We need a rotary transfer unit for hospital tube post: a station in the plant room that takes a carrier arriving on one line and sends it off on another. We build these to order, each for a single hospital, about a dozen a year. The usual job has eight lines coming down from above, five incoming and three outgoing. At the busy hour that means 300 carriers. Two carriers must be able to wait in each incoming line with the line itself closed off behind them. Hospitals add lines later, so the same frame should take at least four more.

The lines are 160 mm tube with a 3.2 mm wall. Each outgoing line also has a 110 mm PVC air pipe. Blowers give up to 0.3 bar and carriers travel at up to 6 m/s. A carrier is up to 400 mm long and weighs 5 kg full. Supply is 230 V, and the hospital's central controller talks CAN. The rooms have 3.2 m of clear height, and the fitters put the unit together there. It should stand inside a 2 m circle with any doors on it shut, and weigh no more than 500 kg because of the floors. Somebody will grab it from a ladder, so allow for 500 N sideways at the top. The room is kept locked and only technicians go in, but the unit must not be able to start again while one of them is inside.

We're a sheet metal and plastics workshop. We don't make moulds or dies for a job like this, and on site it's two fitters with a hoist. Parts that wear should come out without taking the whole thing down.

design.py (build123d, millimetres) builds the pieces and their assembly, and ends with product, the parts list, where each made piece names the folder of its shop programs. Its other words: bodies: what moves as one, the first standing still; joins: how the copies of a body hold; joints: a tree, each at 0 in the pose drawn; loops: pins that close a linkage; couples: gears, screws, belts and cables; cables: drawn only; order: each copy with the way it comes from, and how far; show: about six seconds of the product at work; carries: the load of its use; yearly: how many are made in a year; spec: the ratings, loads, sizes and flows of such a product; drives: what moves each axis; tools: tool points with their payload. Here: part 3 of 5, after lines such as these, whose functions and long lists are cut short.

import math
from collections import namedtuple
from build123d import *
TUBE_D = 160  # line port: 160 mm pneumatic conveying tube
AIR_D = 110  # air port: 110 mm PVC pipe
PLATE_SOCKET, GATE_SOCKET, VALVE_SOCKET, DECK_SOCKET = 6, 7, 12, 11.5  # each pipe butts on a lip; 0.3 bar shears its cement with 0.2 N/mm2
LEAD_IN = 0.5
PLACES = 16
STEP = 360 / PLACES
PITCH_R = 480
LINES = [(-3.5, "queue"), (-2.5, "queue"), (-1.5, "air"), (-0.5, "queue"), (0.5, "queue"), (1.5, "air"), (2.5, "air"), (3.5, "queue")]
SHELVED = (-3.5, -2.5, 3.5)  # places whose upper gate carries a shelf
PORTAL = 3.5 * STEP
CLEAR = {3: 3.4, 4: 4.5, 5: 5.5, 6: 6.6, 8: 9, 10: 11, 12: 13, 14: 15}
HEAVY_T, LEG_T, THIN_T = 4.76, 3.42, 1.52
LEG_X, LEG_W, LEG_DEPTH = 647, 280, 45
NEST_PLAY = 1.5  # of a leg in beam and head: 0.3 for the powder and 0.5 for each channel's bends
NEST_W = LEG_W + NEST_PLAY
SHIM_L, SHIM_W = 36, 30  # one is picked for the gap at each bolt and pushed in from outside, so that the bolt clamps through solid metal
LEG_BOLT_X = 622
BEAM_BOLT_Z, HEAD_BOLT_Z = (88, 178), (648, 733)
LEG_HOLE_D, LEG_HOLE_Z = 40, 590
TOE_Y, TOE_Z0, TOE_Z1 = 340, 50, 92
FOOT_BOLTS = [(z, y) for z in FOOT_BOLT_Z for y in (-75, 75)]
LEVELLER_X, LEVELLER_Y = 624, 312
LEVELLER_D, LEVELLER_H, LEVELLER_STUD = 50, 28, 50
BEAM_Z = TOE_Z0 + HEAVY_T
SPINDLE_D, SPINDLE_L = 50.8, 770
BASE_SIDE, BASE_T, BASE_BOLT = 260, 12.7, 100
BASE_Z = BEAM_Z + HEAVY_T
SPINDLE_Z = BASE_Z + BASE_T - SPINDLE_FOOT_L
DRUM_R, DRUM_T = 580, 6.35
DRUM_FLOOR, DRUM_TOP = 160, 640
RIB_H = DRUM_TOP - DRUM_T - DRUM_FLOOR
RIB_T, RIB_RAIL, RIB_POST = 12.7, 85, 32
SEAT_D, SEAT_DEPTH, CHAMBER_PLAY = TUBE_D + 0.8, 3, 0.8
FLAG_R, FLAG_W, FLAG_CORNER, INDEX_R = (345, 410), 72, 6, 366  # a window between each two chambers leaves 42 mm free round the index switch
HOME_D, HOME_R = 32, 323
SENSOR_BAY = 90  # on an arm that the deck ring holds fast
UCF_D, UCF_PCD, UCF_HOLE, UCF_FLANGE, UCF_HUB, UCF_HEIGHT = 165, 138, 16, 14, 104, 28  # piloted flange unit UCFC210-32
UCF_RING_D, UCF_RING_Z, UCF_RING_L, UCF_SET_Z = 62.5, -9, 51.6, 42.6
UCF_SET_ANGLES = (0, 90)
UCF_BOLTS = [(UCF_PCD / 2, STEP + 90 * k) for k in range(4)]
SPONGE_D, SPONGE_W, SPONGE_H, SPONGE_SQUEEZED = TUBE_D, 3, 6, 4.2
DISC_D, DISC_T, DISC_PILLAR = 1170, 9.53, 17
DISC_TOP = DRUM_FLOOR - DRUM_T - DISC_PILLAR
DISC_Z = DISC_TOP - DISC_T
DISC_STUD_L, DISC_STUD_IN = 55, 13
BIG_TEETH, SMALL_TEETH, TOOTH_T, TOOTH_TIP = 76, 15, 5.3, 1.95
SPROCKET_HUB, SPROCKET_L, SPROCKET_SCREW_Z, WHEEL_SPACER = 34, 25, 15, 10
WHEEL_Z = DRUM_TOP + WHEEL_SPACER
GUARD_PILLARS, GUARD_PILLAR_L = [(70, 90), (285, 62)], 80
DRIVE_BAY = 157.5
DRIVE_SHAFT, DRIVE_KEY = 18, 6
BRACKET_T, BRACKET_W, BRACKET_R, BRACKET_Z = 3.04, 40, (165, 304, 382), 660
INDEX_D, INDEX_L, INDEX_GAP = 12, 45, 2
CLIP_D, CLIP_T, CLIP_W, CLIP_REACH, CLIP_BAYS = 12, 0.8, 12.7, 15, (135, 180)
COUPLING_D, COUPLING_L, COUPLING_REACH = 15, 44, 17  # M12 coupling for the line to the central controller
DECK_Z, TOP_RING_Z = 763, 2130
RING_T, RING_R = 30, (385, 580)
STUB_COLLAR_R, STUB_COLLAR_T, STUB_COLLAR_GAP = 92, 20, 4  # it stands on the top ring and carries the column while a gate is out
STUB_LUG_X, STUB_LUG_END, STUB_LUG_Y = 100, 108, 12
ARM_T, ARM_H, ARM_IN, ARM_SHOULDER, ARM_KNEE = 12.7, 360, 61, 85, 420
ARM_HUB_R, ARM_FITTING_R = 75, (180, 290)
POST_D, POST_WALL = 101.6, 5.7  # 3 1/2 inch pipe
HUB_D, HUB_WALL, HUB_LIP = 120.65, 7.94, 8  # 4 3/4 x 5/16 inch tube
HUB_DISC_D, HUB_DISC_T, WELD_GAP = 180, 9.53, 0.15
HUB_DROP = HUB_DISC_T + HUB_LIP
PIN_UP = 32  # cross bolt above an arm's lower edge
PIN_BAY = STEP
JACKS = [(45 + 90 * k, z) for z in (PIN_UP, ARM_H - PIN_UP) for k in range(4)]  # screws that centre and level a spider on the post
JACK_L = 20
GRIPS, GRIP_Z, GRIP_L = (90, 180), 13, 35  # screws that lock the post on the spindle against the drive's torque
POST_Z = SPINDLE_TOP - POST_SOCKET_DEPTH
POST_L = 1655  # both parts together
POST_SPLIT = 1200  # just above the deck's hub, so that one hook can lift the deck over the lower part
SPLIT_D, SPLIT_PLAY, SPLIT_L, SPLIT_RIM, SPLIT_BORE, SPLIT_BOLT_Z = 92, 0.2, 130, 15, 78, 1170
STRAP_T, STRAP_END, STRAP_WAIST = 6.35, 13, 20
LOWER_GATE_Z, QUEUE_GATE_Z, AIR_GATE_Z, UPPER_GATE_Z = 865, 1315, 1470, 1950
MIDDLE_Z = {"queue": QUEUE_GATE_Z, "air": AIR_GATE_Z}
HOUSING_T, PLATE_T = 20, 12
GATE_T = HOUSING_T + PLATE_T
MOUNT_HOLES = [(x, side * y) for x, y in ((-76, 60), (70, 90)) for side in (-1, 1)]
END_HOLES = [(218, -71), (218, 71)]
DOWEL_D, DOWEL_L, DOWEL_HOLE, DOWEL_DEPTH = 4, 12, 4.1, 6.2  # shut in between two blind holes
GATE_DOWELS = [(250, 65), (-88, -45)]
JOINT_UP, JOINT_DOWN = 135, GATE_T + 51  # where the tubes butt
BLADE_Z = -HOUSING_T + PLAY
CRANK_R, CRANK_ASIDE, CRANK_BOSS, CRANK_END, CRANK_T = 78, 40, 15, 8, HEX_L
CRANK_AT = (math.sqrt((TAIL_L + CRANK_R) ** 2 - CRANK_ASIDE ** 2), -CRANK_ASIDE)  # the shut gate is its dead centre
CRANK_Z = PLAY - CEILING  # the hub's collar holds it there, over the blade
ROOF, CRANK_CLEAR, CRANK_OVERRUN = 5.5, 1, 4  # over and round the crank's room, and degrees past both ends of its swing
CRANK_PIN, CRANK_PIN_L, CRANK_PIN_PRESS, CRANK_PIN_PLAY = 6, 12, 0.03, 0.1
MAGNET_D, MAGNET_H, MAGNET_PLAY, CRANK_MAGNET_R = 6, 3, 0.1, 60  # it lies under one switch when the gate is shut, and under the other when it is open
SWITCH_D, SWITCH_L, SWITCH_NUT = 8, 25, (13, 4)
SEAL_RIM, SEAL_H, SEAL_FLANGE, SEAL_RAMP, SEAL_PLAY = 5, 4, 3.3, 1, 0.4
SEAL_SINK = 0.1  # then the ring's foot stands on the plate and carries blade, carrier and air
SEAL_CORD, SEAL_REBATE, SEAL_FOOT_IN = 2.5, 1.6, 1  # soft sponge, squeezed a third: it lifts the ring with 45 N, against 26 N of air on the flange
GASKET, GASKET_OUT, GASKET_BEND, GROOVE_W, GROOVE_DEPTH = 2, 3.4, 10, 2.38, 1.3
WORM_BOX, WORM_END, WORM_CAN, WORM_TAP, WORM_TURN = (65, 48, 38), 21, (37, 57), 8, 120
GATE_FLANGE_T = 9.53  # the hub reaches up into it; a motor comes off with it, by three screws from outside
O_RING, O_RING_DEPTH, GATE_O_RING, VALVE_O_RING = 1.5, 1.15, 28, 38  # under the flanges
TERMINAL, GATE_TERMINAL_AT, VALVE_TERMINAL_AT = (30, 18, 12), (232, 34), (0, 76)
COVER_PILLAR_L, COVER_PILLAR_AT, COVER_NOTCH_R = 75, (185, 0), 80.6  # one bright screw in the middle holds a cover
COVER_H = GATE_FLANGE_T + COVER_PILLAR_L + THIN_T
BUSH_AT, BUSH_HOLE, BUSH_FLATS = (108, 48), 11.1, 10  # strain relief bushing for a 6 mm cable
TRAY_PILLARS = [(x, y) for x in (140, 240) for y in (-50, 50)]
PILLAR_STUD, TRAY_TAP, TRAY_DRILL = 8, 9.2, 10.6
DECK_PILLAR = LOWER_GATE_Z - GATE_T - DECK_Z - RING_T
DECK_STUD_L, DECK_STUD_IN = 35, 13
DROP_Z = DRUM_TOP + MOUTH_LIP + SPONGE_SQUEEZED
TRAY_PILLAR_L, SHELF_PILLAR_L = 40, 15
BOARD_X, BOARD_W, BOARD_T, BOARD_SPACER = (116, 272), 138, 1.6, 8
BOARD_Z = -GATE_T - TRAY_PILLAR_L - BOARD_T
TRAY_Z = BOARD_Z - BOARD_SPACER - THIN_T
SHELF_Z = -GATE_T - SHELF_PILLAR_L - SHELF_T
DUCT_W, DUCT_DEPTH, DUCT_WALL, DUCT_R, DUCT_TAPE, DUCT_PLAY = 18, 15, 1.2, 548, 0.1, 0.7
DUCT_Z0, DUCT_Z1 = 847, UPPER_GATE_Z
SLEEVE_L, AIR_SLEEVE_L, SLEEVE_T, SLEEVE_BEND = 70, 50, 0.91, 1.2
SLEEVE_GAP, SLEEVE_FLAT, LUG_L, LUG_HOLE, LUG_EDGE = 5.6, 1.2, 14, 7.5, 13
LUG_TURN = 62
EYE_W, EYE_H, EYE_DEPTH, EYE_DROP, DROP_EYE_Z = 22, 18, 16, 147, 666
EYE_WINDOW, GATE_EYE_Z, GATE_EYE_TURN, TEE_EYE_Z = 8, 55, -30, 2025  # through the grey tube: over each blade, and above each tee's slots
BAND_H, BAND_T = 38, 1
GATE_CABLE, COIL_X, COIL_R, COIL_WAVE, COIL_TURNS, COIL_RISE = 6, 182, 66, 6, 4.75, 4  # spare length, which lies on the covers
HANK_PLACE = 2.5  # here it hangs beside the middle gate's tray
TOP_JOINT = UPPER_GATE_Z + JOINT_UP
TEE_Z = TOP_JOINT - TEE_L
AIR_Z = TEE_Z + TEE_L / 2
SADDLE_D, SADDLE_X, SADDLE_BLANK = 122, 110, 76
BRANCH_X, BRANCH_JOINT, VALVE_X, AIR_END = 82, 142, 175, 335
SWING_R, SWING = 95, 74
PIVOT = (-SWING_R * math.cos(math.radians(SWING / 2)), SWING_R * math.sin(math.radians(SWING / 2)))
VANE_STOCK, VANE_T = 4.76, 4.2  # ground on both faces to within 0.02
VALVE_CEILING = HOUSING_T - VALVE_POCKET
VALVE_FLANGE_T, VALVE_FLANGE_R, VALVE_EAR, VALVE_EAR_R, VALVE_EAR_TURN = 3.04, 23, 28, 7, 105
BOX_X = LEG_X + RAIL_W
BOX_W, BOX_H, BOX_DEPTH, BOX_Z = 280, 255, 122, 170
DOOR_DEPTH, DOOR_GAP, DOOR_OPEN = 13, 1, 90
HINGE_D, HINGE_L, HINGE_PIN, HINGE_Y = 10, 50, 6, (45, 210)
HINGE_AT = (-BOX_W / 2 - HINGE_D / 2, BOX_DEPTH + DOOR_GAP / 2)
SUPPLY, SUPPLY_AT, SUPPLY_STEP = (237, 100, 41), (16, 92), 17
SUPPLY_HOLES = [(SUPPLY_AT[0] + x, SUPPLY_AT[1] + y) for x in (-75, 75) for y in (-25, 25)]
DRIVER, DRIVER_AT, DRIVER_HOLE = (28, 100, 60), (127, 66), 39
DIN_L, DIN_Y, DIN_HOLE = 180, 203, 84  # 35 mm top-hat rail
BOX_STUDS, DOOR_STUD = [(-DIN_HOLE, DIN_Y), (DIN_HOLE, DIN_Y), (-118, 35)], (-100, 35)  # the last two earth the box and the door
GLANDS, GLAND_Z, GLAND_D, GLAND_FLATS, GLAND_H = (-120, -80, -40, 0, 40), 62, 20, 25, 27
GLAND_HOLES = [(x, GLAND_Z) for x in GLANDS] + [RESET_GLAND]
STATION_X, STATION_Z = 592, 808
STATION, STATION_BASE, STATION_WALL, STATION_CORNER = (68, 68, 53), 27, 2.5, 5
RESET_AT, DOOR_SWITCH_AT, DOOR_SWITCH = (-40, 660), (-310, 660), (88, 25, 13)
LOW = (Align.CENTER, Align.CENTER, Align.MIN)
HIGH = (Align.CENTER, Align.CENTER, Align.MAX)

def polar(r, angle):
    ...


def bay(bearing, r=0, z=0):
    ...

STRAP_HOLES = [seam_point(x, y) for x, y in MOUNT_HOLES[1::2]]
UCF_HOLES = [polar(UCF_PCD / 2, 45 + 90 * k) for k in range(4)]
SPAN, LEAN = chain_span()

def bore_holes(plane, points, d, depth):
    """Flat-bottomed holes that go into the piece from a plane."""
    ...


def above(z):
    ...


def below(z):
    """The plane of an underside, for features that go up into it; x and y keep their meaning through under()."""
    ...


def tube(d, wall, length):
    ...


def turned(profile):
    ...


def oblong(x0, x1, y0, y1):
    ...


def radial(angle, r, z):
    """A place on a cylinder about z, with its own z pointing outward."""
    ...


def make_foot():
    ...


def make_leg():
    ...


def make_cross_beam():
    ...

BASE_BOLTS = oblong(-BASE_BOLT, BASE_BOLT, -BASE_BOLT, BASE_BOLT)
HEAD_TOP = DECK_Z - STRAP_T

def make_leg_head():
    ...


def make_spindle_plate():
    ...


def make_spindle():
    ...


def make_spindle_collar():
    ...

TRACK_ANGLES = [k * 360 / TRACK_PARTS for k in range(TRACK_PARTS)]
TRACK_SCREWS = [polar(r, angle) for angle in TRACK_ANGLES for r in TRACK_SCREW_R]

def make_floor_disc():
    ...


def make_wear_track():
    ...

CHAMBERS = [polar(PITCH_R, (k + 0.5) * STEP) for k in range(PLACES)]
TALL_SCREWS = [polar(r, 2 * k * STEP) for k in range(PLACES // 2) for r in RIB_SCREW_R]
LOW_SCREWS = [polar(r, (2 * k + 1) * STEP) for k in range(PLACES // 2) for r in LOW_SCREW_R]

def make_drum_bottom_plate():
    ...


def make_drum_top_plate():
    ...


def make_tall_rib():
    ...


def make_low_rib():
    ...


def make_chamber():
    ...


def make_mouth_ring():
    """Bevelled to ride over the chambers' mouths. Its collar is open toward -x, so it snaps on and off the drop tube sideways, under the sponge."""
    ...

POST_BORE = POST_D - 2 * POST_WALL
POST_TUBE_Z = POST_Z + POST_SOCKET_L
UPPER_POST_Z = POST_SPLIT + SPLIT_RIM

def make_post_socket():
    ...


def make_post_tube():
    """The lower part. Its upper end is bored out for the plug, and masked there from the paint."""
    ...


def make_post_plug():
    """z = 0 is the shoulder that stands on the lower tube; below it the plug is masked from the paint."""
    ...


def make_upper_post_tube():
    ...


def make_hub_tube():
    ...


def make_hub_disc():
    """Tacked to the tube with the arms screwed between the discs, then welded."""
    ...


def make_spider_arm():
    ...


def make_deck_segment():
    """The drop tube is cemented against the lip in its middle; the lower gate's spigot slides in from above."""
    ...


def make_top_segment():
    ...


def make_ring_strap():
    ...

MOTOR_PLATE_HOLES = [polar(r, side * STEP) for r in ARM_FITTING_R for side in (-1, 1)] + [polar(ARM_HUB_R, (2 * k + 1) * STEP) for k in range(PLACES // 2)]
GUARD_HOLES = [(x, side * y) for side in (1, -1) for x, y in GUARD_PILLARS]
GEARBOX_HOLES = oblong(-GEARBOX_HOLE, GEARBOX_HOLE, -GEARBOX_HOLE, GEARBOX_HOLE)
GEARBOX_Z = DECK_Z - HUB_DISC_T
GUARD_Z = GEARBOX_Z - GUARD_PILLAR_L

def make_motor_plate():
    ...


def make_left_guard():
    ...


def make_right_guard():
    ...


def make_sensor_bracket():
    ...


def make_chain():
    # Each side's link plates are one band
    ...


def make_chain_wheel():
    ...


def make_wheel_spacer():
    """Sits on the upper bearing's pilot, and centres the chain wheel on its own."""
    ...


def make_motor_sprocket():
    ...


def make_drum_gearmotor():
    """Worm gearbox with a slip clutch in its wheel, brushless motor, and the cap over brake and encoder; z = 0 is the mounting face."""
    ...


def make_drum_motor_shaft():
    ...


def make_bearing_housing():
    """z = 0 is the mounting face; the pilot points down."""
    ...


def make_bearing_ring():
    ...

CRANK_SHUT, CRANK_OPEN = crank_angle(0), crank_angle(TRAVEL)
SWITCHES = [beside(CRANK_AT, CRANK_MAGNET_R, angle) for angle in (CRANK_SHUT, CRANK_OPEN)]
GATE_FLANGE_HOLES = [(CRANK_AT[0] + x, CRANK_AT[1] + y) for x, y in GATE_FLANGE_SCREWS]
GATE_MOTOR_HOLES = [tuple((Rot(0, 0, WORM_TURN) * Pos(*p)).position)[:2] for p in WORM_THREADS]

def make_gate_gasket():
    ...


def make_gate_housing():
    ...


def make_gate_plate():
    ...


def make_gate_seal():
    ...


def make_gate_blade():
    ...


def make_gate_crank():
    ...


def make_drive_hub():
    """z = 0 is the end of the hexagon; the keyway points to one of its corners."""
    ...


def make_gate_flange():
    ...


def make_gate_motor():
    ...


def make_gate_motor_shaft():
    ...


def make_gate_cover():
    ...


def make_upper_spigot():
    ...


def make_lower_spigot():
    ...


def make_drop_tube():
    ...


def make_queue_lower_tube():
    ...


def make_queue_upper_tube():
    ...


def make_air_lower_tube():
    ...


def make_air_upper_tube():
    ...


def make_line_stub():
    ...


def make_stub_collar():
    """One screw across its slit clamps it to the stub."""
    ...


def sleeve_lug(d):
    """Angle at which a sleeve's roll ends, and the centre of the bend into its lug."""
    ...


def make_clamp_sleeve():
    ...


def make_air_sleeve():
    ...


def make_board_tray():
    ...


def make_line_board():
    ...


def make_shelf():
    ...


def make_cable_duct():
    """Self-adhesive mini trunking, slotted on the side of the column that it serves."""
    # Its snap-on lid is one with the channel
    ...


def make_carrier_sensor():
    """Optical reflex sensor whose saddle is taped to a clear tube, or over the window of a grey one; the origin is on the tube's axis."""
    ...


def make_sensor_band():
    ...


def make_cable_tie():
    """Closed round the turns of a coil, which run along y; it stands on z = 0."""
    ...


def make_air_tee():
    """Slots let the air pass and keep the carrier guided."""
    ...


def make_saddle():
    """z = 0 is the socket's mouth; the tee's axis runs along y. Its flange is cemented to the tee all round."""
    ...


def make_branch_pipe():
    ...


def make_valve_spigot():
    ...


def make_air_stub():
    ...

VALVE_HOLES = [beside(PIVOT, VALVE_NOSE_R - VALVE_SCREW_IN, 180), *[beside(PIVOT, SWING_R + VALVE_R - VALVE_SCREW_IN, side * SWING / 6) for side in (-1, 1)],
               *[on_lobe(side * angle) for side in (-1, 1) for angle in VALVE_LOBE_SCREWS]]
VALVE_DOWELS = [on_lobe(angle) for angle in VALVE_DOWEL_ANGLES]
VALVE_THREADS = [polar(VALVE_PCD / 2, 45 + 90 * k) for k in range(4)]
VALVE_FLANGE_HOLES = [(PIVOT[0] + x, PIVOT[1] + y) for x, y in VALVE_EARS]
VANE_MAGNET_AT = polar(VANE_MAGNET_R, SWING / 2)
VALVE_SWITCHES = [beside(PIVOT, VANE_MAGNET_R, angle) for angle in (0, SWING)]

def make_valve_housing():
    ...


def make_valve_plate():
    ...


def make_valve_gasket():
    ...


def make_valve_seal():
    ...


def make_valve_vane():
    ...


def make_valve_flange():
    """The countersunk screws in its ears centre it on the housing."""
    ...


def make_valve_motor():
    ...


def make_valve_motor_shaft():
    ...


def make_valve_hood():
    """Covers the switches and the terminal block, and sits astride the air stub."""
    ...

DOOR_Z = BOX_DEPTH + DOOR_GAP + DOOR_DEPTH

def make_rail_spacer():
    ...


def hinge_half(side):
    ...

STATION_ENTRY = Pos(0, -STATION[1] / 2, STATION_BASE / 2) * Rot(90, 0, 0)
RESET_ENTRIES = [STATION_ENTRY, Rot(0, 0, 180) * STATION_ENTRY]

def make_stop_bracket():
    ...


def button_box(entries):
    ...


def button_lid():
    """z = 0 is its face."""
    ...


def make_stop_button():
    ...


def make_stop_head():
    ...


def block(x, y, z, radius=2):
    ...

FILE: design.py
def make_power_supply():
    length, width, height = SUPPLY
    with BuildPart() as supply:
        Box(length, width, height, align=LOW)
        with Locations((-length / 2, 0, height), (length / 2, 0, height)):
            Box(2 * SUPPLY_STEP, 2 * width, height, mode=Mode.SUBTRACT)  # terminals: output toward -x, mains toward +x
        bore_holes(below(0), [(x - SUPPLY_AT[0], y - SUPPLY_AT[1]) for x, y in SUPPLY_HOLES], 4, 4)
    return supply.part


def make_drum_controller():
    with BuildPart() as controller:
        add(block(DRIVER[2], DRIVER[1], DRIVER[0]))
        bore_holes(below(0), [(0, -DRIVER_HOLE), (0, DRIVER_HOLE)], 4, 8)
    return controller.part


def make_din_rail():
    with BuildPart() as rail:
        with BuildSketch(Plane.YZ):
            half = [(13.5, 0), (13.5, 6.5), (17.5, 6.5), (17.5, 7.5), (12.5, 7.5), (12.5, 1)]
            Polygon(*half, *[(-y, z) for y, z in half[::-1]], align=None)
        extrude(amount=DIN_L / 2, both=True)
        bore_holes(above(1), [(-DIN_HOLE, 0), (DIN_HOLE, 0)], CLEAR[4], 1)
    return rail.part


def rail_device(wide, deep):
    """A device whose foot hooks behind the rims of the top-hat rail."""
    with BuildPart() as device:
        with Locations((0, 0, 4)):
            Box(wide, 76, deep * 0.6, align=LOW)
            Box(wide, 45, deep, align=LOW)
        with Locations((0, 0, 4)):
            Box(wide, 34, 3.5, align=LOW, mode=Mode.SUBTRACT)
        with Locations((0, 0, 6.5)):
            Box(wide, 35.1, 1, align=LOW, mode=Mode.SUBTRACT)
    return device.part


def make_cable_gland():
    with BuildPart() as gland:
        with BuildSketch():
            RegularPolygon(GLAND_FLATS / 2, 6, major_radius=False)
        extrude(amount=6.5)
        Cylinder(GLAND_FLATS / 2 - 0.5, GLAND_H, align=LOW)
        fillet(gland.edges().group_by(Axis.Z)[-1], 4)
        Cylinder(GLAND_D / 2, 8, align=HIGH)
        bore_holes(above(GLAND_H), [(0, 0)], 13, GLAND_H + 8)
    return gland.part


# ================================================================ standard parts
def screw(standard, m, length):
    heads = {"ISO4762": {4: (7, 4), 5: (8.5, 5), 6: (10, 6), 8: (13, 8)}, "ISO7380": {4: (7.6, 2.2), 6: (10.5, 3.3), 8: (14, 4.4), 10: (17.5, 5.5)},
             "ISO10642": {3: (6.72, 1.86), 4: (8.96, 2.48), 6: (13.44, 3.72)}, "ISO4017": {8: (13, 5.3), 10: (16, 6.4), 12: (18, 7.5), 14: (21, 8.8)}}
    d, h = heads[standard][m]
    with BuildPart() as piece:
        Cylinder(m / 2, length, align=HIGH)
        if standard == "ISO4017":
            with BuildSketch():
                RegularPolygon(d / 2, 6, major_radius=False)
            extrude(amount=h)
            return piece.part
        if standard == "ISO10642":
            Cone(m / 2, d / 2, h, align=HIGH)
        else:
            Cone(d / 2, d / 4, h, align=LOW) if standard == "ISO7380" else Cylinder(d / 2, h, align=LOW)
        with BuildSketch(above(0 if standard == "ISO10642" else h)):
            RegularPolygon(0.32 * m, 6, major_radius=False)
        extrude(amount=-h / 2, mode=Mode.SUBTRACT)
    return piece.part


def set_screw(m, length):
    with BuildPart() as piece:
        Cylinder(m / 2, length, align=HIGH)
        chamfer(piece.edges().group_by(Axis.Z)[0], 0.6)
        with BuildSketch():
            RegularPolygon(0.25 * m, 6, major_radius=False)
        extrude(amount=-0.39 * length, mode=Mode.SUBTRACT)
    return piece.part


def threaded_rod(m, length):
    with BuildPart() as piece:
        Cylinder(m / 2, length, align=HIGH)
        chamfer(piece.edges().group_by(Axis.Z)[0], 0.6)
    return piece.part


def dowel_pin(d, length):
    with BuildPart() as dowel:
        Cylinder(d / 2, length, align=LOW)
        chamfer(dowel.edges().filter_by(GeomType.CIRCLE), 0.4)
    return dowel.part


def p_clip(d, reach):
    """P-clip about its screw; the loop hangs toward -x."""
    with BuildPart() as clip:
        with BuildSketch(Plane.XZ):
            Polygon(*oblong(-reach, 7, -2 * CLIP_T, 0), align=None)
            with Locations((-reach, -d / 2 - CLIP_T)):
                Circle(d / 2 + CLIP_T)
                Circle(d / 2, mode=Mode.SUBTRACT)
        extrude(amount=CLIP_W / 2, both=True)
        bore_holes(above(0), [(0, 0)], CLEAR[6], 2 * CLIP_T)
    return clip.part


def make_system_coupling():
    """Its cable enters at -z."""
    with BuildPart() as coupling:
        Cylinder(COUPLING_D / 2, COUPLING_L)
        chamfer(coupling.edges().filter_by(GeomType.CIRCLE), 2 * LEAD_IN)
        bore_holes(above(COUPLING_L / 2), [(0, 0)], 11, 9)
    return coupling.part


def make_frame_shim():
    """About its bolt; the slot opens toward -x."""
    with BuildPart() as shim:
        with BuildSketch():
            RectangleRounded(SHIM_L, SHIM_W, 2)
            with Locations((-SHIM_L / 2, 0)):
                SlotCenterToCenter(SHIM_L, CLEAR[10], mode=Mode.SUBTRACT)
        extrude(amount=NEST_PLAY / 2)
    return shim.part


def make_earth_tag():
    with BuildPart() as tag:
        with BuildSketch():
            with Locations((0, 5)):
                SlotOverall(18, 8, rotation=90)
            Circle(2.15, mode=Mode.SUBTRACT)
        extrude(amount=0.5)
    return tag.part


def hexagon(flats, height, bore):
    with BuildPart() as piece:
        with BuildSketch():
            RegularPolygon(flats / 2, 6, major_radius=False)
            Circle(bore / 2, mode=Mode.SUBTRACT)
        extrude(amount=height)
    return piece.part


NUTS = {4: (7, 3.2), 5: (8, 4.7), 6: (10, 5.2), 8: (13, 6.8), 10: (16, 8.4), 12: (18, 10.8), 14: (21, 12.8)}


def nut(m):
    return hexagon(*NUTS[m], m)


def lock_nut(m):
    flats, height = NUTS[m]
    with BuildPart() as piece:
        add(nut(m))
        add(Pos(0, 0, height) * turned([(m / 2, 0), (0.47 * flats, 0), (0.4 * flats, 0.3 * m), (m / 2, 0.3 * m)]))
    return piece.part


def pillar(m, flats, length, stud):
    """Male-female hexagon standoff."""
    with BuildPart() as piece:
        with BuildSketch():
            RegularPolygon(flats / 2, 6, major_radius=False)
        extrude(amount=length)
        Cylinder(m / 2, stud, align=HIGH)
        bore_holes(above(length), [(0, 0)], m, 2.5 * m)
    return piece.part


def o_ring(bore, cord):
    with BuildPart() as ring:
        Torus((bore + cord) / 2, cord / 2)
    return ring.part


def rod(d, length):
    with BuildPart() as piece:
        Cylinder(d / 2, length, align=LOW)
    return piece.part


def grommet(hole, bore, t, flange):
    r0, r1, r2 = bore / 2, hole / 2, hole / 2 + flange
    return turned([(r0, -t - 2), (r2, -t - 2), (r2, -t), (r1, -t), (r1, 0), (r2, 0), (r2, 2), (r0, 2)])


def make_cable_bush():
    """Its barb snaps behind the sheet, and its halves pinch the cable."""
    r = BUSH_HOLE / 2
    with BuildPart() as bush:
        add(turned([(3, -9), (r - 0.9, -9), (r + 0.5, -THIN_T - 0.1), (r - 0.1, -THIN_T - 0.1), (r - 0.1, 0), (r + 1.5, 0), (r + 1.5, 5.2), (r + 0.7, 6), (3, 6)]))
        with Locations(*[(0, side * (BUSH_FLATS / 2 - 0.1 + r), 0) for side in (-1, 1)]):
            Box(4 * r, 2 * r, 9, align=HIGH, mode=Mode.SUBTRACT)
        Box(4 * r, 0.3, 9, align=HIGH, mode=Mode.SUBTRACT)
    return bush.part


def make_leveller_stud():
    with BuildPart() as stud:
        Cylinder(6, LEVELLER_STUD, align=LOW)
        with BuildSketch():
            RegularPolygon(8.5, 6, major_radius=False)
        extrude(amount=-7)
        Cylinder(5, 22, align=HIGH)
    return stud.part


def make_leveller_base():
    return turned([(0, 0), (LEVELLER_D / 2, 0), (LEVELLER_D / 2, 12), (12, 18), (5, 18), (5, 6), (0, 6)])


def make_post_cap():
    """Its rib is squeezed in the pipe."""
    r = POST_BORE / 2
    return turned([(r - 3, -15), (r - 0.5, -15), (r + 0.6, -9), (r, -7), (r, 0), (POST_D / 2, 0), (POST_D / 2, 3), (POST_D / 2 - 2, 5), (0, 5), (0, 2), (r - 3, 2)])


# ================================================================ where the copies stand
FLIP = Rot(180, 0, 0)
UPRIGHT = Rot(90, 0, 0)
Column = namedtuple("Column", "place kind at")
Gate = namedtuple("Gate", "line tier at")
COLUMNS = [Column(place, kind, bay(place * STEP, PITCH_R)) for place, kind in LINES]
QUEUES, AIRS = ([c for c in COLUMNS if c.kind == kind] for kind in ("queue", "air"))
GATES = [Gate(n, tier, c.at * Pos(0, 0, z)) for n, c in enumerate(COLUMNS)
         for tier, z in [("lower", LOWER_GATE_Z), ("middle", MIDDLE_Z[c.kind]), ("upper", UPPER_GATE_Z)][:3 if c.kind == "queue" else 2]]
LOWER_GATES, MIDDLE_GATES = ([g for g in GATES if g.tier == tier] for tier in ("lower", "middle"))
RAISED_GATES = [g for g in GATES if g.tier != "lower"]
SHELF_GATES = [g for g in GATES if g.tier == "upper" and COLUMNS[g.line].place in SHELVED]
OUTWARD = Location(Plane.YZ)
BRANCHES = [c.at * Pos(0, 0, AIR_Z) * OUTWARD for c in AIRS]
VALVES = [b * Pos(0, 0, VALVE_X + GATE_T) for b in BRANCHES]
VANE = Pos(*PIVOT) * Rot(0, 0, -SWING / 2)
CRANK = Pos(*CRANK_AT) * Rot(0, 0, CRANK_SHUT)
BLADE = Rot(0, 0, CRANK_SHUT - 180)
WORM = Pos(*CRANK_AT, GATE_FLANGE_T) * Rot(0, 0, WORM_TURN)
SEAL_Z = BLADE_Z - SEAL_H
SEAL_CORD_Z = SEAL_Z + (SEAL_REBATE - SEAL_SINK) / 2
COILED = [g for g in GATES if g.tier == "lower" or g.tier == "middle" and COLUMNS[g.line].place != HANK_PLACE]


def sleeve_places(column):
    """The lugs of the two lowest sleeves point inward, clear of the cables."""
    middle = MIDDLE_Z[column.kind]
    joints = [LOWER_GATE_Z + JOINT_UP, middle - JOINT_DOWN, middle + JOINT_UP, TEE_Z if column.kind == "air" else UPPER_GATE_Z - JOINT_DOWN, TOP_JOINT]
    return [column.at * Pos(0, 0, z) * Rot(0, 0, 180 if k < 2 else LUG_TURN) for k, z in enumerate(joints)]


def lug_places(d, length, side):
    y = sleeve_lug(d)[1][1] - SLEEVE_BEND
    return [Pos(d / 2 + LUG_HOLE, side * y, end * (length / 2 - LUG_EDGE)) * Rot(-90 * side, 0, 0) for end in (-1, 1)]


SLEEVES = [p for c in COLUMNS for p in sleeve_places(c)]
AIR_SLEEVES = [b * Pos(0, 0, BRANCH_JOINT) * Rot(0, 0, 120) for b in BRANCHES]
SLEEVE_SCREWS, SLEEVE_NUTS = ([s * p for s in SLEEVES for p in lug_places(TUBE_D, SLEEVE_L, side)]
                              + [s * p for s in AIR_SLEEVES for p in lug_places(AIR_D, AIR_SLEEVE_L, side)] for side in (-1, 1))
LINE_EYES = [c.at * Pos(0, 0, MIDDLE_Z[c.kind] - EYE_DROP) * Rot(0, 0, 0 if c.kind == "air" else 180) for c in COLUMNS]
DROP_EYES = [c.at * Pos(0, 0, DROP_EYE_Z) * Rot(0, 0, 180) for c in COLUMNS]
TEE_EYES = [c.at * Pos(0, 0, TEE_EYE_Z) * Rot(0, 0, 180) for c in AIRS]
GATE_EYE = Pos(0, 0, GATE_EYE_Z) * Rot(0, 0, GATE_EYE_TURN)

SPARE_PLACE = PORTAL / STEP - PLACES / 2  # the empty place over the left leg has a segment for the leg's head
SEAMS = sorted({c.place + side for c in COLUMNS for side in (-0.5, 0.5)})
DECK_SEAMS = sorted({*SEAMS, SPARE_PLACE - 0.5, SPARE_PLACE + 0.5})
STRAPS = [(seam, z) for z, seams in ((DECK_Z, DECK_SEAMS), (TOP_RING_Z, SEAMS)) for seam in seams]
LEGS = [bay(PORTAL), bay(PORTAL + 180)]
LEG_WEB = Location(Plane((LEG_X, 0, 0), x_dir=(0, 0, 1), z_dir=(-1, 0, 0)))
ARMS = [bay(2 * k * STEP, 0, z) for z in (DECK_Z, TOP_RING_Z) for k in range(PLACES // 2)]
PINS = [bay(PIN_BAY, 0, z + PIN_UP) for z in (DECK_Z, TOP_RING_Z)]
SPLIT_PIN = bay(PIN_BAY, 0, SPLIT_BOLT_Z)
STUB_COLLARS = [c.at * Pos(0, 0, TOP_RING_Z + RING_T) for c in COLUMNS]
COLLAR_SCREWS, COLLAR_NUTS = ([p * Pos(STUB_LUG_X, side * STUB_LUG_Y, STUB_COLLAR_T / 2) * Rot(-90 * side, 0, 0) for p in STUB_COLLARS] for side in (-1, 1))
DRIVE = bay(DRIVE_BAY)
BEARINGS = [Pos(0, 0, DRUM_FLOOR) * Rot(0, 0, STEP - 45), Pos(0, 0, DRUM_FLOOR + RIB_H) * Rot(0, 0, STEP - 45) * FLIP]
RING_SCREWS = [p * radial(angle, SPINDLE_D / 2 + 8, UCF_RING_Z + UCF_SET_Z) for p in BEARINGS for angle in UCF_SET_ANGLES]
SPROCKET_SCREW = DRIVE * Pos(SPAN, 0, WHEEL_Z) * radial(180, DRIVE_SHAFT / 2 + 8, SPROCKET_SCREW_Z)
JACK_SCREWS = [p * radial(angle, POST_D / 2 + JACK_L, z - PIN_UP) for p in PINS for angle, z in JACKS]
GRIP_SCREWS = [bay(PIN_BAY, 0, POST_Z) * radial(angle, SPINDLE_D / 2 + GRIP_L, GRIP_Z) for angle in GRIPS]
DUCTS = [bay(seam * STEP, DUCT_R, DUCT_Z0) * Rot(0, 0, 180 * (seam == SEAMS[0])) * Pos(0, DUCT_TAPE - DUCT_PLAY) for seam in SEAMS]
CLIPS = [bay(bearing, STRAP_HOLES[0][0], DECK_Z) for bearing in CLIP_BAYS]
COUPLING_CLIP = bay(SEAMS[0] * STEP, ARM_FITTING_R[1], TOP_RING_Z)
COUPLING = COUPLING_CLIP * Pos(-COUPLING_REACH, 0, -COUPLING_D / 2 - CLIP_T) * Rot(-90, 0, 0)
INDEXERS = [bay(SENSOR_BAY, r) for r in (HOME_R, INDEX_R)]
BOX = LEGS[0] * Pos(BOX_X, 0, BOX_Z) * OUTWARD
HINGE = Pos(HINGE_AT[0], 0, HINGE_AT[1])

DOOR = BOX * HINGE * Rot(0, -DOOR_OPEN, 0) * HINGE.inverse() * Pos(0, 0, DOOR_Z)
HINGES = [BOX * HINGE * Pos(0, y, 0) * Rot(-90, 0, 0) for y in HINGE_Y]
FRONT_WALL = BOX * Pos(-BOX_W / 2, DRIVER_AT[0], DRIVER_AT[1]) * Rot(0, 90, 0)
STUDS = [BOX * Pos(*p) for p in BOX_STUDS] + [DOOR * Pos(*DOOR_STUD) * FLIP]
GLAND_PLACES = [BOX * Pos(x, 0, z) * UPRIGHT for x, z in GLAND_HOLES]
REARS = (1, -1)  # the side of each leg that faces the rear
STATION_Y = NEST_W / 2 + 2 * LEG_T
STOP_BRACKETS = [leg * Pos(0, rear * (STATION_Y - LEG_T / 2) + LEG_T / 2) * UPRIGHT for leg, rear in zip(LEGS, REARS)]
STATIONS = [leg * Location(Plane((STATION_X, rear * STATION_Y, STATION_Z), x_dir=(-rear, 0, 0), z_dir=(0, rear, 0))) for leg, rear in zip(LEGS, REARS)]
STOP_LIDS = [p * Pos(0, 0, STATION[2]) for p in STATIONS]
RESET = Pos(*RESET_AT) * Rot(0, 0, 90)
RESET_LID = RESET * Pos(0, 0, STATION[2])
RESET_GLANDS = [RESET * entry for entry in RESET_ENTRIES]


def segment_place(place, z):
    """A segment is turned over where its arm lies on the other side."""
    return bay(place * STEP, PITCH_R, z) * (Pos(0, 0, 0) if (place - 0.5) % 2 == 0 else Pos(0, 0, RING_T) * FLIP)


def strap_screws(place, z, holes=MOUNT_HOLES):
    return [bay(place * STEP, PITCH_R, z - STRAP_T) * Pos(*p) * FLIP for p in holes]


def on_leg(column):
    return column.place * STEP == PORTAL


def side_bolts(heights, y, more_at_rear=0):
    """Across a leg's two flanges, at the distance y from its middle, pointing outward."""
    return [leg * Pos(LEG_BOLT_X, side * (y + more_at_rear * (side == rear)), z) * Rot(-90 * side, 0, 0) for leg, rear in zip(LEGS, REARS) for side in (-1, 1) for z in heights]


MOUTHS = [c.at * Pos(0, 0, DRUM_TOP) for c in COLUMNS]
BEAM_BOLTS, HEAD_BOLTS = side_bolts(BEAM_BOLT_Z, NEST_W / 2 + HEAVY_T), side_bolts(HEAD_BOLT_Z, NEST_W / 2 + LEG_T, LEG_T)
BEAM_NUTS, HEAD_NUTS = ([p * FLIP for p in side_bolts(heights, LEG_W / 2 - LEG_T)] for heights in (BEAM_BOLT_Z, HEAD_BOLT_Z))
FOOT_SCREWS = [leg * Pos(LEG_X + HEAVY_T, y, z) * OUTWARD for leg in LEGS for z, y in FOOT_BOLTS]
LEVELLERS = [leg * Pos(LEVELLER_X, side * LEVELLER_Y) for leg in LEGS for side in (-1, 1)]
ARM_STRAP_SCREWS = [(z, bay(seam * STEP, r, z - STRAP_T) * FLIP) for seam, z in STRAPS if seam % 2 == 0 for r, _ in STRAP_HOLES]
DECK_SCREWS = [(n, p) for n, c in enumerate(COLUMNS) for p in strap_screws(c.place, DECK_Z, MOUNT_HOLES[:2] if on_leg(c) else MOUNT_HOLES)]
SEGMENT_SCREWS = [p for c in COLUMNS for p in strap_screws(c.place, TOP_RING_Z)] + strap_screws(SPARE_PLACE, DECK_Z, MOUNT_HOLES[:2])
HEAD_SCREWS = [p for place in (PORTAL / STEP, SPARE_PLACE) for p in strap_screws(place, DECK_Z - LEG_T, MOUNT_HOLES[2:])]

if __name__ == "__main__":
    foot, leg, leg_head = make_foot(), make_leg(), make_leg_head()
    tall_rib, low_rib, chamber = make_tall_rib(), make_low_rib(), make_chamber()
    arm, hub_tube, hub_disc, strap = make_spider_arm(), make_hub_tube(), make_hub_disc(), make_ring_strap()
    deck_segment, top_segment, drop_tube, mouth_ring = make_deck_segment(), make_top_segment(), make_drop_tube(), make_mouth_ring()
    housing, gate_plate, blade, crank, cover = make_gate_housing(), make_gate_plate(), make_gate_blade(), make_gate_crank(), make_gate_cover()
    gate_seal, gate_motor, gate_shaft, drive_hub = make_gate_seal(), make_gate_motor(), make_gate_motor_shaft(), make_drive_hub()
    upper_spigot, lower_spigot, line_stub, clamp_sleeve = make_upper_spigot(), make_lower_spigot(), make_line_stub(), make_clamp_sleeve()
    tray, board, shelf, duct, eye = make_board_tray(), make_line_board(), make_shelf(), make_cable_duct(), make_carrier_sensor()
    queue_lower, queue_upper, air_lower, air_upper = make_queue_lower_tube(), make_queue_upper_tube(), make_air_lower_tube(), make_air_upper_tube()
    tee, saddle, branch, air_sleeve, band = make_air_tee(), make_saddle(), make_branch_pipe(), make_air_sleeve(), make_sensor_band()
    valve_housing, valve_plate, vane, hood = make_valve_housing(), make_valve_plate(), make_valve_vane(), make_valve_hood()
    valve_spigot, air_stub, valve_seal, valve_motor, valve_shaft = make_valve_spigot(), make_air_stub(), make_valve_seal(), make_valve_motor(), make_valve_motor_shaft()
    bearing_housing, bearing_ring, stud, leveller_base, gland = make_bearing_housing(), make_bearing_ring(), make_leveller_stud(), make_leveller_base(), make_cable_gland()
    frame_bolt, base_bolt, pin_bolt = screw("ISO7380", 10, 25), screw("ISO4017", 10, 35), screw("ISO4017", 12, 140)
    bearing_bolt, wheel_bolt, rail_bolt = screw("ISO4017", 14, 40), screw("ISO4017", 14, 55), screw("ISO7380", 8, 65)
    rib_screw, sunk_screw, deck_screw, gate_screw = screw("ISO7380", 6, 20), screw("ISO10642", 6, 20), screw("ISO10642", 6, 45), screw("ISO7380", 6, 25)
    hub_screw, head_screw, gearbox_screw, sleeve_screw = screw("ISO4762", 6, 25), screw("ISO4762", 6, 50), screw("ISO4762", 8, 20), screw("ISO4762", 5, 16)
    motor_screw, valve_motor_screw, valve_screw = screw("ISO10642", 4, 16), screw("ISO10642", 3, 8), screw("ISO7380", 4, 25)
    flange_screw, ear_screw, track_screw, station_screw = screw("ISO4762", 4, 20), screw("ISO10642", 4, 12), screw("ISO7380", 4, 16), screw("ISO7380", 4, 6)
    shim, gate_flange, valve_flange, gate_ring, valve_ring = make_frame_shim(), make_gate_flange(), make_valve_flange(), o_ring(GATE_O_RING, O_RING), o_ring(VALVE_O_RING, O_RING)
    track, valve_gasket, tie, stop_bracket, stop_box, stop_lid = make_wear_track(), make_valve_gasket(), make_cable_tie(), make_stop_bracket(), button_box([STATION_ENTRY]), button_lid()
    stop_button, stop_head, stop_nut, stop_contacts = make_stop_button(), make_stop_head(), tube(29, 3.5, 6), block(29.5, 38, 34)
    short_screw, small_screw, hood_screw, tray_screw = screw("ISO7380", 4, 5), screw("ISO7380", 4, 8), screw("ISO7380", 4, 12), screw("ISO7380", 4, 20)
    m4, m8, m10, m12 = (nut(m) for m in (4, 8, 10, 12))
    sleeve_nut, disc_nut, cross_nut, bearing_nut = (lock_nut(m) for m in (5, 6, 12, 14))
    cover_pillar, tray_pillar, shelf_pillar = (pillar(4, 7, length, PILLAR_STUD) for length in (COVER_PILLAR_L, TRAY_PILLAR_L, SHELF_PILLAR_L))
    deck_pillar, disc_pillar, spacer = hexagon(10, DECK_PILLAR, 6), hexagon(10, DISC_PILLAR, 6), tube(8, 1.85, BOARD_SPACER)
    gate_cord, valve_cord = (o_ring(d - SEAL_FOOT_IN, SEAL_CORD) for d in (TUBE_D, AIR_D))
    sponge, gasket, terminal = tube(SPONGE_D, SPONGE_W, SPONGE_H), make_gate_gasket(), block(*TERMINAL)
    deck_stud, disc_stud, jack_screw, jack_nut, grip_screw = set_screw(6, DECK_STUD_L), threaded_rod(6, DISC_STUD_L), set_screw(8, JACK_L), hexagon(13, 4, 8), set_screw(12, GRIP_L)
    guard_pillar, guard_screw = hexagon(10, GUARD_PILLAR_L, 6), screw("ISO7380", 6, 10)
    magnet, switch, switch_nut = rod(MAGNET_D, MAGNET_H), rod(SWITCH_D, SWITCH_L), hexagon(*SWITCH_NUT, SWITCH_D)
    stub_collar, collar_screw, post_bolt = make_stub_collar(), screw("ISO4762", 6, 35), screw("ISO4017", 12, 120)
    indexer, index_nut = rod(INDEX_D, INDEX_L), hexagon(17, 4, INDEX_D)
    cable_bush, gland_nut, hinge_pin, hinge_cap = make_cable_bush(), hexagon(26, 6, GLAND_D), hinge_half(-1), hinge_half(1)
    clinch_stud, earth_tag, ring_screw, rail_spacer = rod(4, 10), make_earth_tag(), set_screw(10, 8), make_rail_spacer()
    dowel, crank_pin, cable_clip, bracket_screw = dowel_pin(DOWEL_D, DOWEL_L), dowel_pin(CRANK_PIN, CRANK_PIN_L), p_clip(CLIP_D, CLIP_REACH), screw("ISO7380", 6, 16)
    assembly = Compound(children=[
        LEGS[0] * Pos(0, 0, BEAM_Z) * make_cross_beam(),  # Cross beam-1
        *[p * LEG_WEB * leg for p in LEGS],  # Leg
        *[p * Pos(HEAVY_T, 0, 0) * LEG_WEB * foot for p in LEGS],  # Foot
        *[p * Pos(0, 0, HEAD_TOP) * FLIP * leg_head for p in LEGS],  # Leg head
        *[p * shim for heights in (BEAM_BOLT_Z, HEAD_BOLT_Z) for p in side_bolts(heights, LEG_W / 2)],  # Frame shim
        *[p * frame_bolt for p in BEAM_BOLTS + HEAD_BOLTS + FOOT_SCREWS],  # Frame bolt
        *[p * m10 for p in BEAM_NUTS + HEAD_NUTS + [s * Pos(0, 0, -HEAVY_T - LEG_T) * FLIP for s in FOOT_SCREWS]],  # Frame nut
        *[p * Pos(0, 0, LEVELLER_H) * stud for p in LEVELLERS],  # Leveller stud
        *[p * leveller_base for p in LEVELLERS],  # Leveller base
        *[p * q * m12 for p in LEVELLERS for q in (Pos(0, 0, TOE_Z0) * FLIP, Pos(0, 0, BEAM_Z))],  # Leveller nut
        LEGS[0] * Pos(LEG_X, 0, LEG_HOLE_Z) * OUTWARD * grommet(LEG_HOLE_D, 32, LEG_T, 2),  # Leg grommet-1
        LEGS[0] * Pos(0, 0, BASE_Z) * make_spindle_plate(),  # Spindle plate-1
        bay(PIN_BAY, 0, SPINDLE_Z) * make_spindle(),  # Spindle-1
        Pos(0, 0, BASE_Z + BASE_T) * make_spindle_collar(),  # Spindle collar-1
        *[LEGS[0] * Pos(x, y, BEAM_Z) * FLIP * base_bolt for x, y in BASE_BOLTS],  # Base bolt
        *[LEGS[0] * Pos(x, y, BASE_Z + BASE_T) * m10 for x, y in BASE_BOLTS],  # Base nut
        Pos(0, 0, DISC_Z) * make_floor_disc(),  # Floor disc-1
        *[Pos(x, y, DRUM_FLOOR + DISC_STUD_IN) * disc_stud for x, y in LOW_SCREWS],  # Disc stud
        *[Pos(x, y, DISC_TOP) * disc_pillar for x, y in LOW_SCREWS],  # Disc pillar
        *[Pos(x, y, DISC_Z) * FLIP * disc_nut for x, y in LOW_SCREWS],  # Disc nut
        *[Pos(0, 0, DISC_TOP) * Rot(0, 0, angle) * track for angle in TRACK_ANGLES],  # Wear track
        *[Pos(x, y, DISC_Z) * FLIP * track_screw for x, y in TRACK_SCREWS],  # Track screw
        Pos(0, 0, DRUM_FLOOR - DRUM_T) * make_drum_bottom_plate(),  # Drum bottom plate-1
        Pos(0, 0, DRUM_TOP - DRUM_T) * make_drum_top_plate(),  # Drum top plate-1
        *[bay(2 * k * STEP, 0, DRUM_FLOOR) * Pos(0, RIB_T / 2) * UPRIGHT * tall_rib for k in range(PLACES // 2)],  # Tall rib
        *[bay((2 * k + 1) * STEP, 0, DRUM_FLOOR) * Pos(0, RIB_T / 2) * UPRIGHT * low_rib for k in range(PLACES // 2)],  # Low rib
        *[Pos(x, y, DRUM_FLOOR - DRUM_T) * FLIP * rib_screw for x, y in TALL_SCREWS],  # Rib screw
        *[Pos(x, y, DRUM_TOP) * sunk_screw for x, y in TALL_SCREWS],  # Drum top screw
        *[Pos(x, y, DRUM_FLOOR - SEAT_DEPTH) * chamber for x, y in CHAMBERS],  # Chamber
        *[p * bearing_housing for p in BEARINGS],  # Bearing housing
        *[p * Pos(0, 0, UCF_RING_Z) * bearing_ring for p in BEARINGS],  # Bearing inner ring
        *[p * ring_screw for p in RING_SCREWS],  # Bearing set screw
        *[Pos(*polar(*p), DRUM_FLOOR - DRUM_T) * FLIP * bearing_bolt for p in UCF_BOLTS],  # Bearing bolt
        *[Pos(*polar(*p), WHEEL_Z + TOOTH_T) * wheel_bolt for p in UCF_BOLTS],  # Wheel bolt
        Pos(0, 0, DRUM_TOP) * make_wheel_spacer(),  # Wheel spacer-1
        *[b * Pos(x, y, UCF_FLANGE) * bearing_nut for b in BEARINGS for x, y in UCF_HOLES],  # Bearing nut
        Pos(0, 0, WHEEL_Z) * make_chain_wheel(),  # Chain wheel-1
        DRIVE * Pos(0, 0, WHEEL_Z + TOOTH_T / 2) * make_chain(),  # Chain-1
        DRIVE * Pos(SPAN, 0, WHEEL_Z) * make_motor_sprocket(),  # Motor sprocket-1
        SPROCKET_SCREW * set_screw(6, 8),  # Sprocket set screw-1
        DRIVE * Pos(SPAN, 0, GEARBOX_Z) * make_drum_gearmotor(),  # Drum gearmotor-1
        DRIVE * Pos(SPAN, 0, GEARBOX_Z) * make_drum_motor_shaft(),  # Drum motor shaft-1
        DRIVE * Pos(0, 0, GEARBOX_Z) * make_motor_plate(),  # Motor plate-1
        *[DRIVE * Pos(SPAN + x, y, DECK_Z) * gearbox_screw for x, y in GEARBOX_HOLES],  # Gearbox screw
        *[DRIVE * Pos(x, y, GEARBOX_Z) * FLIP * hub_screw for x, y in MOTOR_PLATE_HOLES[:4]],  # Motor plate screw
        DRIVE * Pos(0, 0, GUARD_Z) * FLIP * make_left_guard(),  # Left guard-1
        DRIVE * Pos(0, 0, GUARD_Z) * FLIP * make_right_guard(),  # Right guard-1
        *[DRIVE * Pos(x, y, GUARD_Z) * guard_pillar for x, y in GUARD_HOLES],  # Guard pillar
        *[DRIVE * Pos(x, y, GUARD_Z - THIN_T) * FLIP * guard_screw for x, y in GUARD_HOLES],  # Guard screw
        *[DRIVE * Pos(x, y, DECK_Z) * rib_screw for x, y in GUARD_HOLES],  # Guard top screw
        bay(SENSOR_BAY, BRACKET_R[1], DECK_Z) * Rot(0, 90, 0) * make_sensor_bracket(),  # Sensor bracket-1
        *[bay(SENSOR_BAY, r, DECK_Z - BRACKET_T) * FLIP * bracket_screw for r in ARM_FITTING_R],  # Bracket screw
        *[p * cable_clip for p in CLIPS],  # Cable clip
        COUPLING_CLIP * p_clip(COUPLING_D, COUPLING_REACH),  # Coupling clip-1
        COUPLING * make_system_coupling(),  # System coupling-1
        *[p * Pos(0, 0, -2 * CLIP_T) * FLIP * bracket_screw for p in CLIPS + [COUPLING_CLIP]],  # Clip screw
        *[p * Pos(0, 0, DRUM_TOP + INDEX_GAP) * indexer for p in INDEXERS],  # Index switch
        *[p * Pos(0, 0, z) * index_nut for p in INDEXERS for z in (BRACKET_Z - 4, BRACKET_Z + BRACKET_T)],  # Index nut
        bay(PIN_BAY, 0, POST_Z) * make_post_socket(),  # Post socket-1
        *[p * grip_screw for p in GRIP_SCREWS],  # Socket set screw
        bay(PIN_BAY, 0, POST_TUBE_Z) * make_post_tube(),  # Post tube-1
        bay(PIN_BAY, 0, POST_SPLIT) * make_post_plug(),  # Post plug-1
        bay(PIN_BAY, 0, UPPER_POST_Z) * make_upper_post_tube(),  # Upper post tube-1
        SPLIT_PIN * Pos(-POST_D / 2, 0, 0) * OUTWARD * FLIP * post_bolt,  # Post bolt-1
        SPLIT_PIN * Pos(POST_D / 2, 0, 0) * OUTWARD * cross_nut,  # Post nut-1
        Pos(0, 0, POST_TUBE_Z + POST_L) * make_post_cap(),  # Post cap-1
        *[p * Pos(0, 0, -PIN_UP - HUB_DROP) * hub_tube for p in PINS],  # Hub tube
        *[Pos(0, 0, z) * hub_disc for z in (DECK_Z + ARM_H, TOP_RING_Z - HUB_DISC_T, TOP_RING_Z + ARM_H)],  # Hub disc
        *[p * jack_screw for p in JACK_SCREWS],  # Jack screw
        *[p * Pos(0, 0, (HUB_D - POST_D) / 2 - JACK_L) * jack_nut for p in JACK_SCREWS],  # Jack nut
        *[p * Pos(-HUB_D / 2, 0, 0) * OUTWARD * FLIP * pin_bolt for p in PINS],  # Cross bolt
        *[p * Pos(HUB_D / 2, 0, 0) * OUTWARD * cross_nut for p in PINS],  # Cross nut
        *[p * Pos(0, ARM_T / 2) * UPRIGHT * arm for p in ARMS],  # Spider arm
        *[p * q * hub_screw for p in ARMS for q in (Pos(ARM_HUB_R, 0, -HUB_DISC_T) * FLIP, Pos(ARM_HUB_R, 0, ARM_H + HUB_DISC_T))],  # Hub screw
        *[bay(seam * STEP, 0, z - STRAP_T) * strap for seam, z in STRAPS],  # Ring strap
        *[p * sunk_screw for _, p in ARM_STRAP_SCREWS],  # Strap screw
        *[segment_place(c.place, DECK_Z) * deck_segment for c in COLUMNS],  # Deck segment
        *[p * top_segment for p in [segment_place(c.place, TOP_RING_Z) for c in COLUMNS] + [segment_place(SPARE_PLACE, DECK_Z)]],  # Top segment
        *[p * sunk_screw for p in SEGMENT_SCREWS],  # Segment screw
        *[p * deck_screw for _, p in DECK_SCREWS],  # Deck screw
        *[p * head_screw for p in HEAD_SCREWS[:2]],  # Long head screw
        *[p * hub_screw for p in HEAD_SCREWS[2:]],  # Short head screw
        *[c.at * Pos(0, 0, DROP_Z) * drop_tube for c in COLUMNS],  # Drop tube
        *[p * mouth_ring for p in MOUTHS],  # Mouth ring
        *[c.at * Pos(0, 0, DROP_Z - (SPONGE_SQUEEZED + SPONGE_H) / 2) * sponge for c in COLUMNS],  # Sponge ring
        *[g.at * housing for g in GATES],  # Gate housing
        *[g.at * Pos(0, 0, -GATE_T) * gate_plate for g in GATES],  # Gate plate
        *[g.at * Pos(x, y, -HOUSING_T - DOWEL_DEPTH) * dowel for g in GATES for x, y in GATE_DOWELS],  # Gate dowel
        *[g.at * Pos(0, 0, -GATE_SOCKET) * upper_spigot for g in GATES],  # Upper spigot
        *[g.at * Pos(0, 0, -JOINT_DOWN) * lower_spigot for g in GATES],  # Lower spigot
        *[g.at * BLADE * Pos(0, 0, BLADE_Z) * blade for g in GATES],  # Gate blade
        *[g.at * Pos(0, 0, SEAL_Z) * gate_seal for g in GATES],  # Gate seal
        *[g.at * Pos(0, 0, SEAL_CORD_Z) * gate_cord for g in GATES],  # Gate seal cord
        *[g.at * Pos(0, 0, (GROOVE_DEPTH - GASKET) / 2 - HOUSING_T) * gasket for g in GATES],  # Gate gasket
        *[p * drive_hub for p in [g.at * CRANK * Pos(0, 0, CRANK_Z) for g in GATES] + [v * VANE * Pos(0, 0, BLADE_Z) for v in VALVES]],  # Drive hub
        *[g.at * CRANK * Pos(0, 0, CRANK_Z) * crank for g in GATES],  # Gate crank
        *[g.at * CRANK * Pos(CRANK_R, 0, CRANK_Z + CRANK_T - CRANK_PIN_L) * crank_pin for g in GATES],  # Crank pin
        *[g.at * CRANK * Pos(CRANK_MAGNET_R, 0, CRANK_Z + CRANK_T - MAGNET_H) * magnet for g in GATES],  # Crank magnet
        *[g.at * WORM * gate_motor for g in GATES],  # Gate motor
        *[g.at * Pos(*GATE_TERMINAL_AT) * terminal for g in GATES],  # Gate terminal
        *[g.at * CRANK * Pos(0, 0, GATE_FLANGE_T) * gate_shaft for g in GATES],  # Gate motor shaft
        *[g.at * Pos(*CRANK_AT) * Pos(x, y) * FLIP * motor_screw for g in GATES for x, y in GATE_MOTOR_HOLES],  # Gate motor screw
        *[g.at * Pos(*CRANK_AT) * gate_flange for g in GATES],  # Gate flange
        *[g.at * Pos(*CRANK_AT, -O_RING_DEPTH / 2) * gate_ring for g in GATES],  # Gate O-ring
        *[g.at * Pos(x, y, GATE_FLANGE_T) * flange_screw for g in GATES for x, y in GATE_FLANGE_HOLES],  # Gate flange screw
        *[g.at * GATE_EYE * eye for g in GATES],  # Gate sensor
        *[g.at * Pos(x, y, 0.2 - ROOF) * switch for g in GATES for x, y in SWITCHES],  # Hall switch
        *[g.at * Pos(x, y) * switch_nut for g in GATES for x, y in SWITCHES],  # Gate switch nut
        *[g.at * Pos(x, y, -GATE_T) * FLIP * gate_screw for g in GATES for x, y in END_HOLES],  # Gate end screw
        *[g.at * Pos(x, y, -GATE_T) * FLIP * gate_screw for g in RAISED_GATES for x, y in MOUNT_HOLES],  # Gate screw
        *[g.at * Pos(x, y, DECK_STUD_IN - HOUSING_T - DECK_STUD_L) * FLIP * deck_stud for g in LOWER_GATES for x, y in MOUNT_HOLES],  # Deck stud
        *[g.at * Pos(x, y, -GATE_T) * FLIP * deck_pillar for g in LOWER_GATES for x, y in MOUNT_HOLES],  # Deck pillar
        *[g.at * Pos(*COVER_PILLAR_AT, GATE_FLANGE_T) * cover_pillar for g in GATES],  # Cover pillar
        *[g.at * Pos(0, 0, COVER_H) * FLIP * cover for g in GATES],  # Gate cover
        *[g.at * Pos(*BUSH_AT, COVER_H) * cable_bush for g in GATES],  # Cable bush
        *[g.at * Pos(*COVER_PILLAR_AT, COVER_H) * small_screw for g in GATES],  # Cover screw
        *[g.at * Pos(COIL_X + COIL_R, 0, COVER_H) * tie for g in COILED],  # Cable tie
        *[g.at * Pos(x, y, -GATE_T) * FLIP * tray_pillar for g in MIDDLE_GATES for x, y in TRAY_PILLARS],  # Tray pillar
        *[g.at * Pos(0, 0, BOARD_Z) * board for g in MIDDLE_GATES],  # Line board
        *[g.at * Pos(x, y, TRAY_Z + THIN_T) * spacer for g in MIDDLE_GATES for x, y in TRAY_PILLARS],  # Board spacer
        *[g.at * Pos(0, 0, TRAY_Z) * tray for g in MIDDLE_GATES],  # Board tray
        *[g.at * Pos(x, y, TRAY_Z) * FLIP * tray_screw for g in MIDDLE_GATES for x, y in TRAY_PILLARS],  # Tray screw
        *[g.at * Pos(x, y, -GATE_T) * FLIP * shelf_pillar for g in SHELF_GATES for x, y in TRAY_PILLARS],  # Shelf pillar
        *[g.at * Pos(0, 0, SHELF_Z) * shelf for g in SHELF_GATES],  # Shelf
        *[g.at * Pos(x, y, SHELF_Z) * FLIP * shelf_pillar for g in SHELF_GATES for x, y in TRAY_PILLARS],  # Shelf post
        *[c.at * Pos(0, 0, LOWER_GATE_Z + JOINT_UP) * queue_lower for c in QUEUES],  # Queue lower tube
        *[c.at * Pos(0, 0, QUEUE_GATE_Z + JOINT_UP) * queue_upper for c in QUEUES],  # Queue upper tube
        *[c.at * Pos(0, 0, LOWER_GATE_Z + JOINT_UP) * air_lower for c in AIRS],  # Air lower tube
        *[c.at * Pos(0, 0, AIR_GATE_Z + JOINT_UP) * air_upper for c in AIRS],  # Air upper tube
        *[c.at * Pos(0, 0, TOP_JOINT) * line_stub for c in COLUMNS],  # Line stub
        *[p * stub_collar for p in STUB_COLLARS],  # Stub collar
        *[p * collar_screw for p in COLLAR_SCREWS],  # Collar screw
        *[p * disc_nut for p in COLLAR_NUTS],  # Collar nut
        *[p * clamp_sleeve for p in SLEEVES],  # Clamp sleeve
        *[p * air_sleeve for p in AIR_SLEEVES],  # Air sleeve
        *[p * sleeve_screw for p in SLEEVE_SCREWS],  # Sleeve screw
        *[p * sleeve_nut for p in SLEEVE_NUTS],  # Sleeve nut
        *[p * eye for p in LINE_EYES],  # Line sensor
        *[p * eye for p in DROP_EYES],  # Drop sensor
        *[p * eye for p in TEE_EYES],  # Tee sensor
        *[c.at * Pos(0, 0, AIR_GATE_Z - EYE_DROP - BAND_H / 2) * band for c in AIRS],  # Sensor band
        *[p * duct for p in DUCTS],  # Cable duct
        *[c.at * Pos(0, 0, TEE_Z) * tee for c in AIRS],  # Air tee
        *[b * Pos(0, 0, SADDLE_X) * FLIP * saddle for b in BRANCHES],  # Saddle
        *[b * Pos(0, 0, BRANCH_X) * branch for b in BRANCHES],  # Branch pipe
        *[b * Pos(0, 0, BRANCH_JOINT) * valve_spigot for b in BRANCHES],  # Valve spigot
        *[v * Pos(0, 0, -GATE_T) * valve_plate for v in VALVES],  # Valve plate
        *[v * Pos(x, y, -HOUSING_T - DOWEL_DEPTH) * dowel for v in VALVES for x, y in VALVE_DOWELS],  # Valve dowel
        *[v * valve_housing for v in VALVES],  # Valve housing
        *[v * Pos(0, 0, -VALVE_SOCKET) * air_stub for v in VALVES],  # Air stub
        *[v * Pos(0, 0, SEAL_Z) * valve_seal for v in VALVES],  # Valve seal
        *[v * Pos(0, 0, SEAL_CORD_Z) * valve_cord for v in VALVES],  # Valve seal cord
        *[v * VANE * Pos(0, 0, BLADE_Z) * vane for v in VALVES],  # Valve vane
        *[v * VANE * Pos(*VANE_MAGNET_AT, BLADE_Z + VANE_T - MAGNET_H) * magnet for v in VALVES],  # Vane magnet
        *[v * Pos(0, 0, (GROOVE_DEPTH - GASKET) / 2 - HOUSING_T) * valve_gasket for v in VALVES],  # Valve gasket

        *[v * Pos(*PIVOT, VALVE_FLANGE_T) * valve_motor for v in VALVES],  # Valve motor
        *[v * VANE * Pos(0, 0, VALVE_FLANGE_T) * valve_shaft for v in VALVES],  # Valve motor shaft
        *[v * Pos(*PIVOT) * Pos(x, y) * FLIP * valve_motor_screw for v in VALVES for x, y in VALVE_THREADS],  # Valve motor screw
        *[v * Pos(*PIVOT) * valve_flange for v in VALVES],  # Valve flange
        *[v * Pos(*PIVOT, -O_RING_DEPTH / 2) * valve_ring for v in VALVES],  # Valve O-ring
        *[v * Pos(x, y, VALVE_FLANGE_T) * ear_screw for v in VALVES for x, y in VALVE_FLANGE_HOLES],  # Valve flange screw
        *[v * Pos(x, y, 0.2 - VALVE_CEILING) * switch for v in VALVES for x, y in VALVE_SWITCHES],  # Valve switch
        *[v * Pos(x, y) * switch_nut for v in VALVES for x, y in VALVE_SWITCHES],  # Valve switch nut
        *[v * Pos(x, y, -GATE_T) * FLIP * valve_screw for v in VALVES for x, y in VALVE_HOLES],  # Valve screw
        *[v * Pos(*VALVE_TERMINAL_AT) * terminal for v in VALVES],  # Valve terminal
        *[v * hood for v in VALVES],  # Valve hood
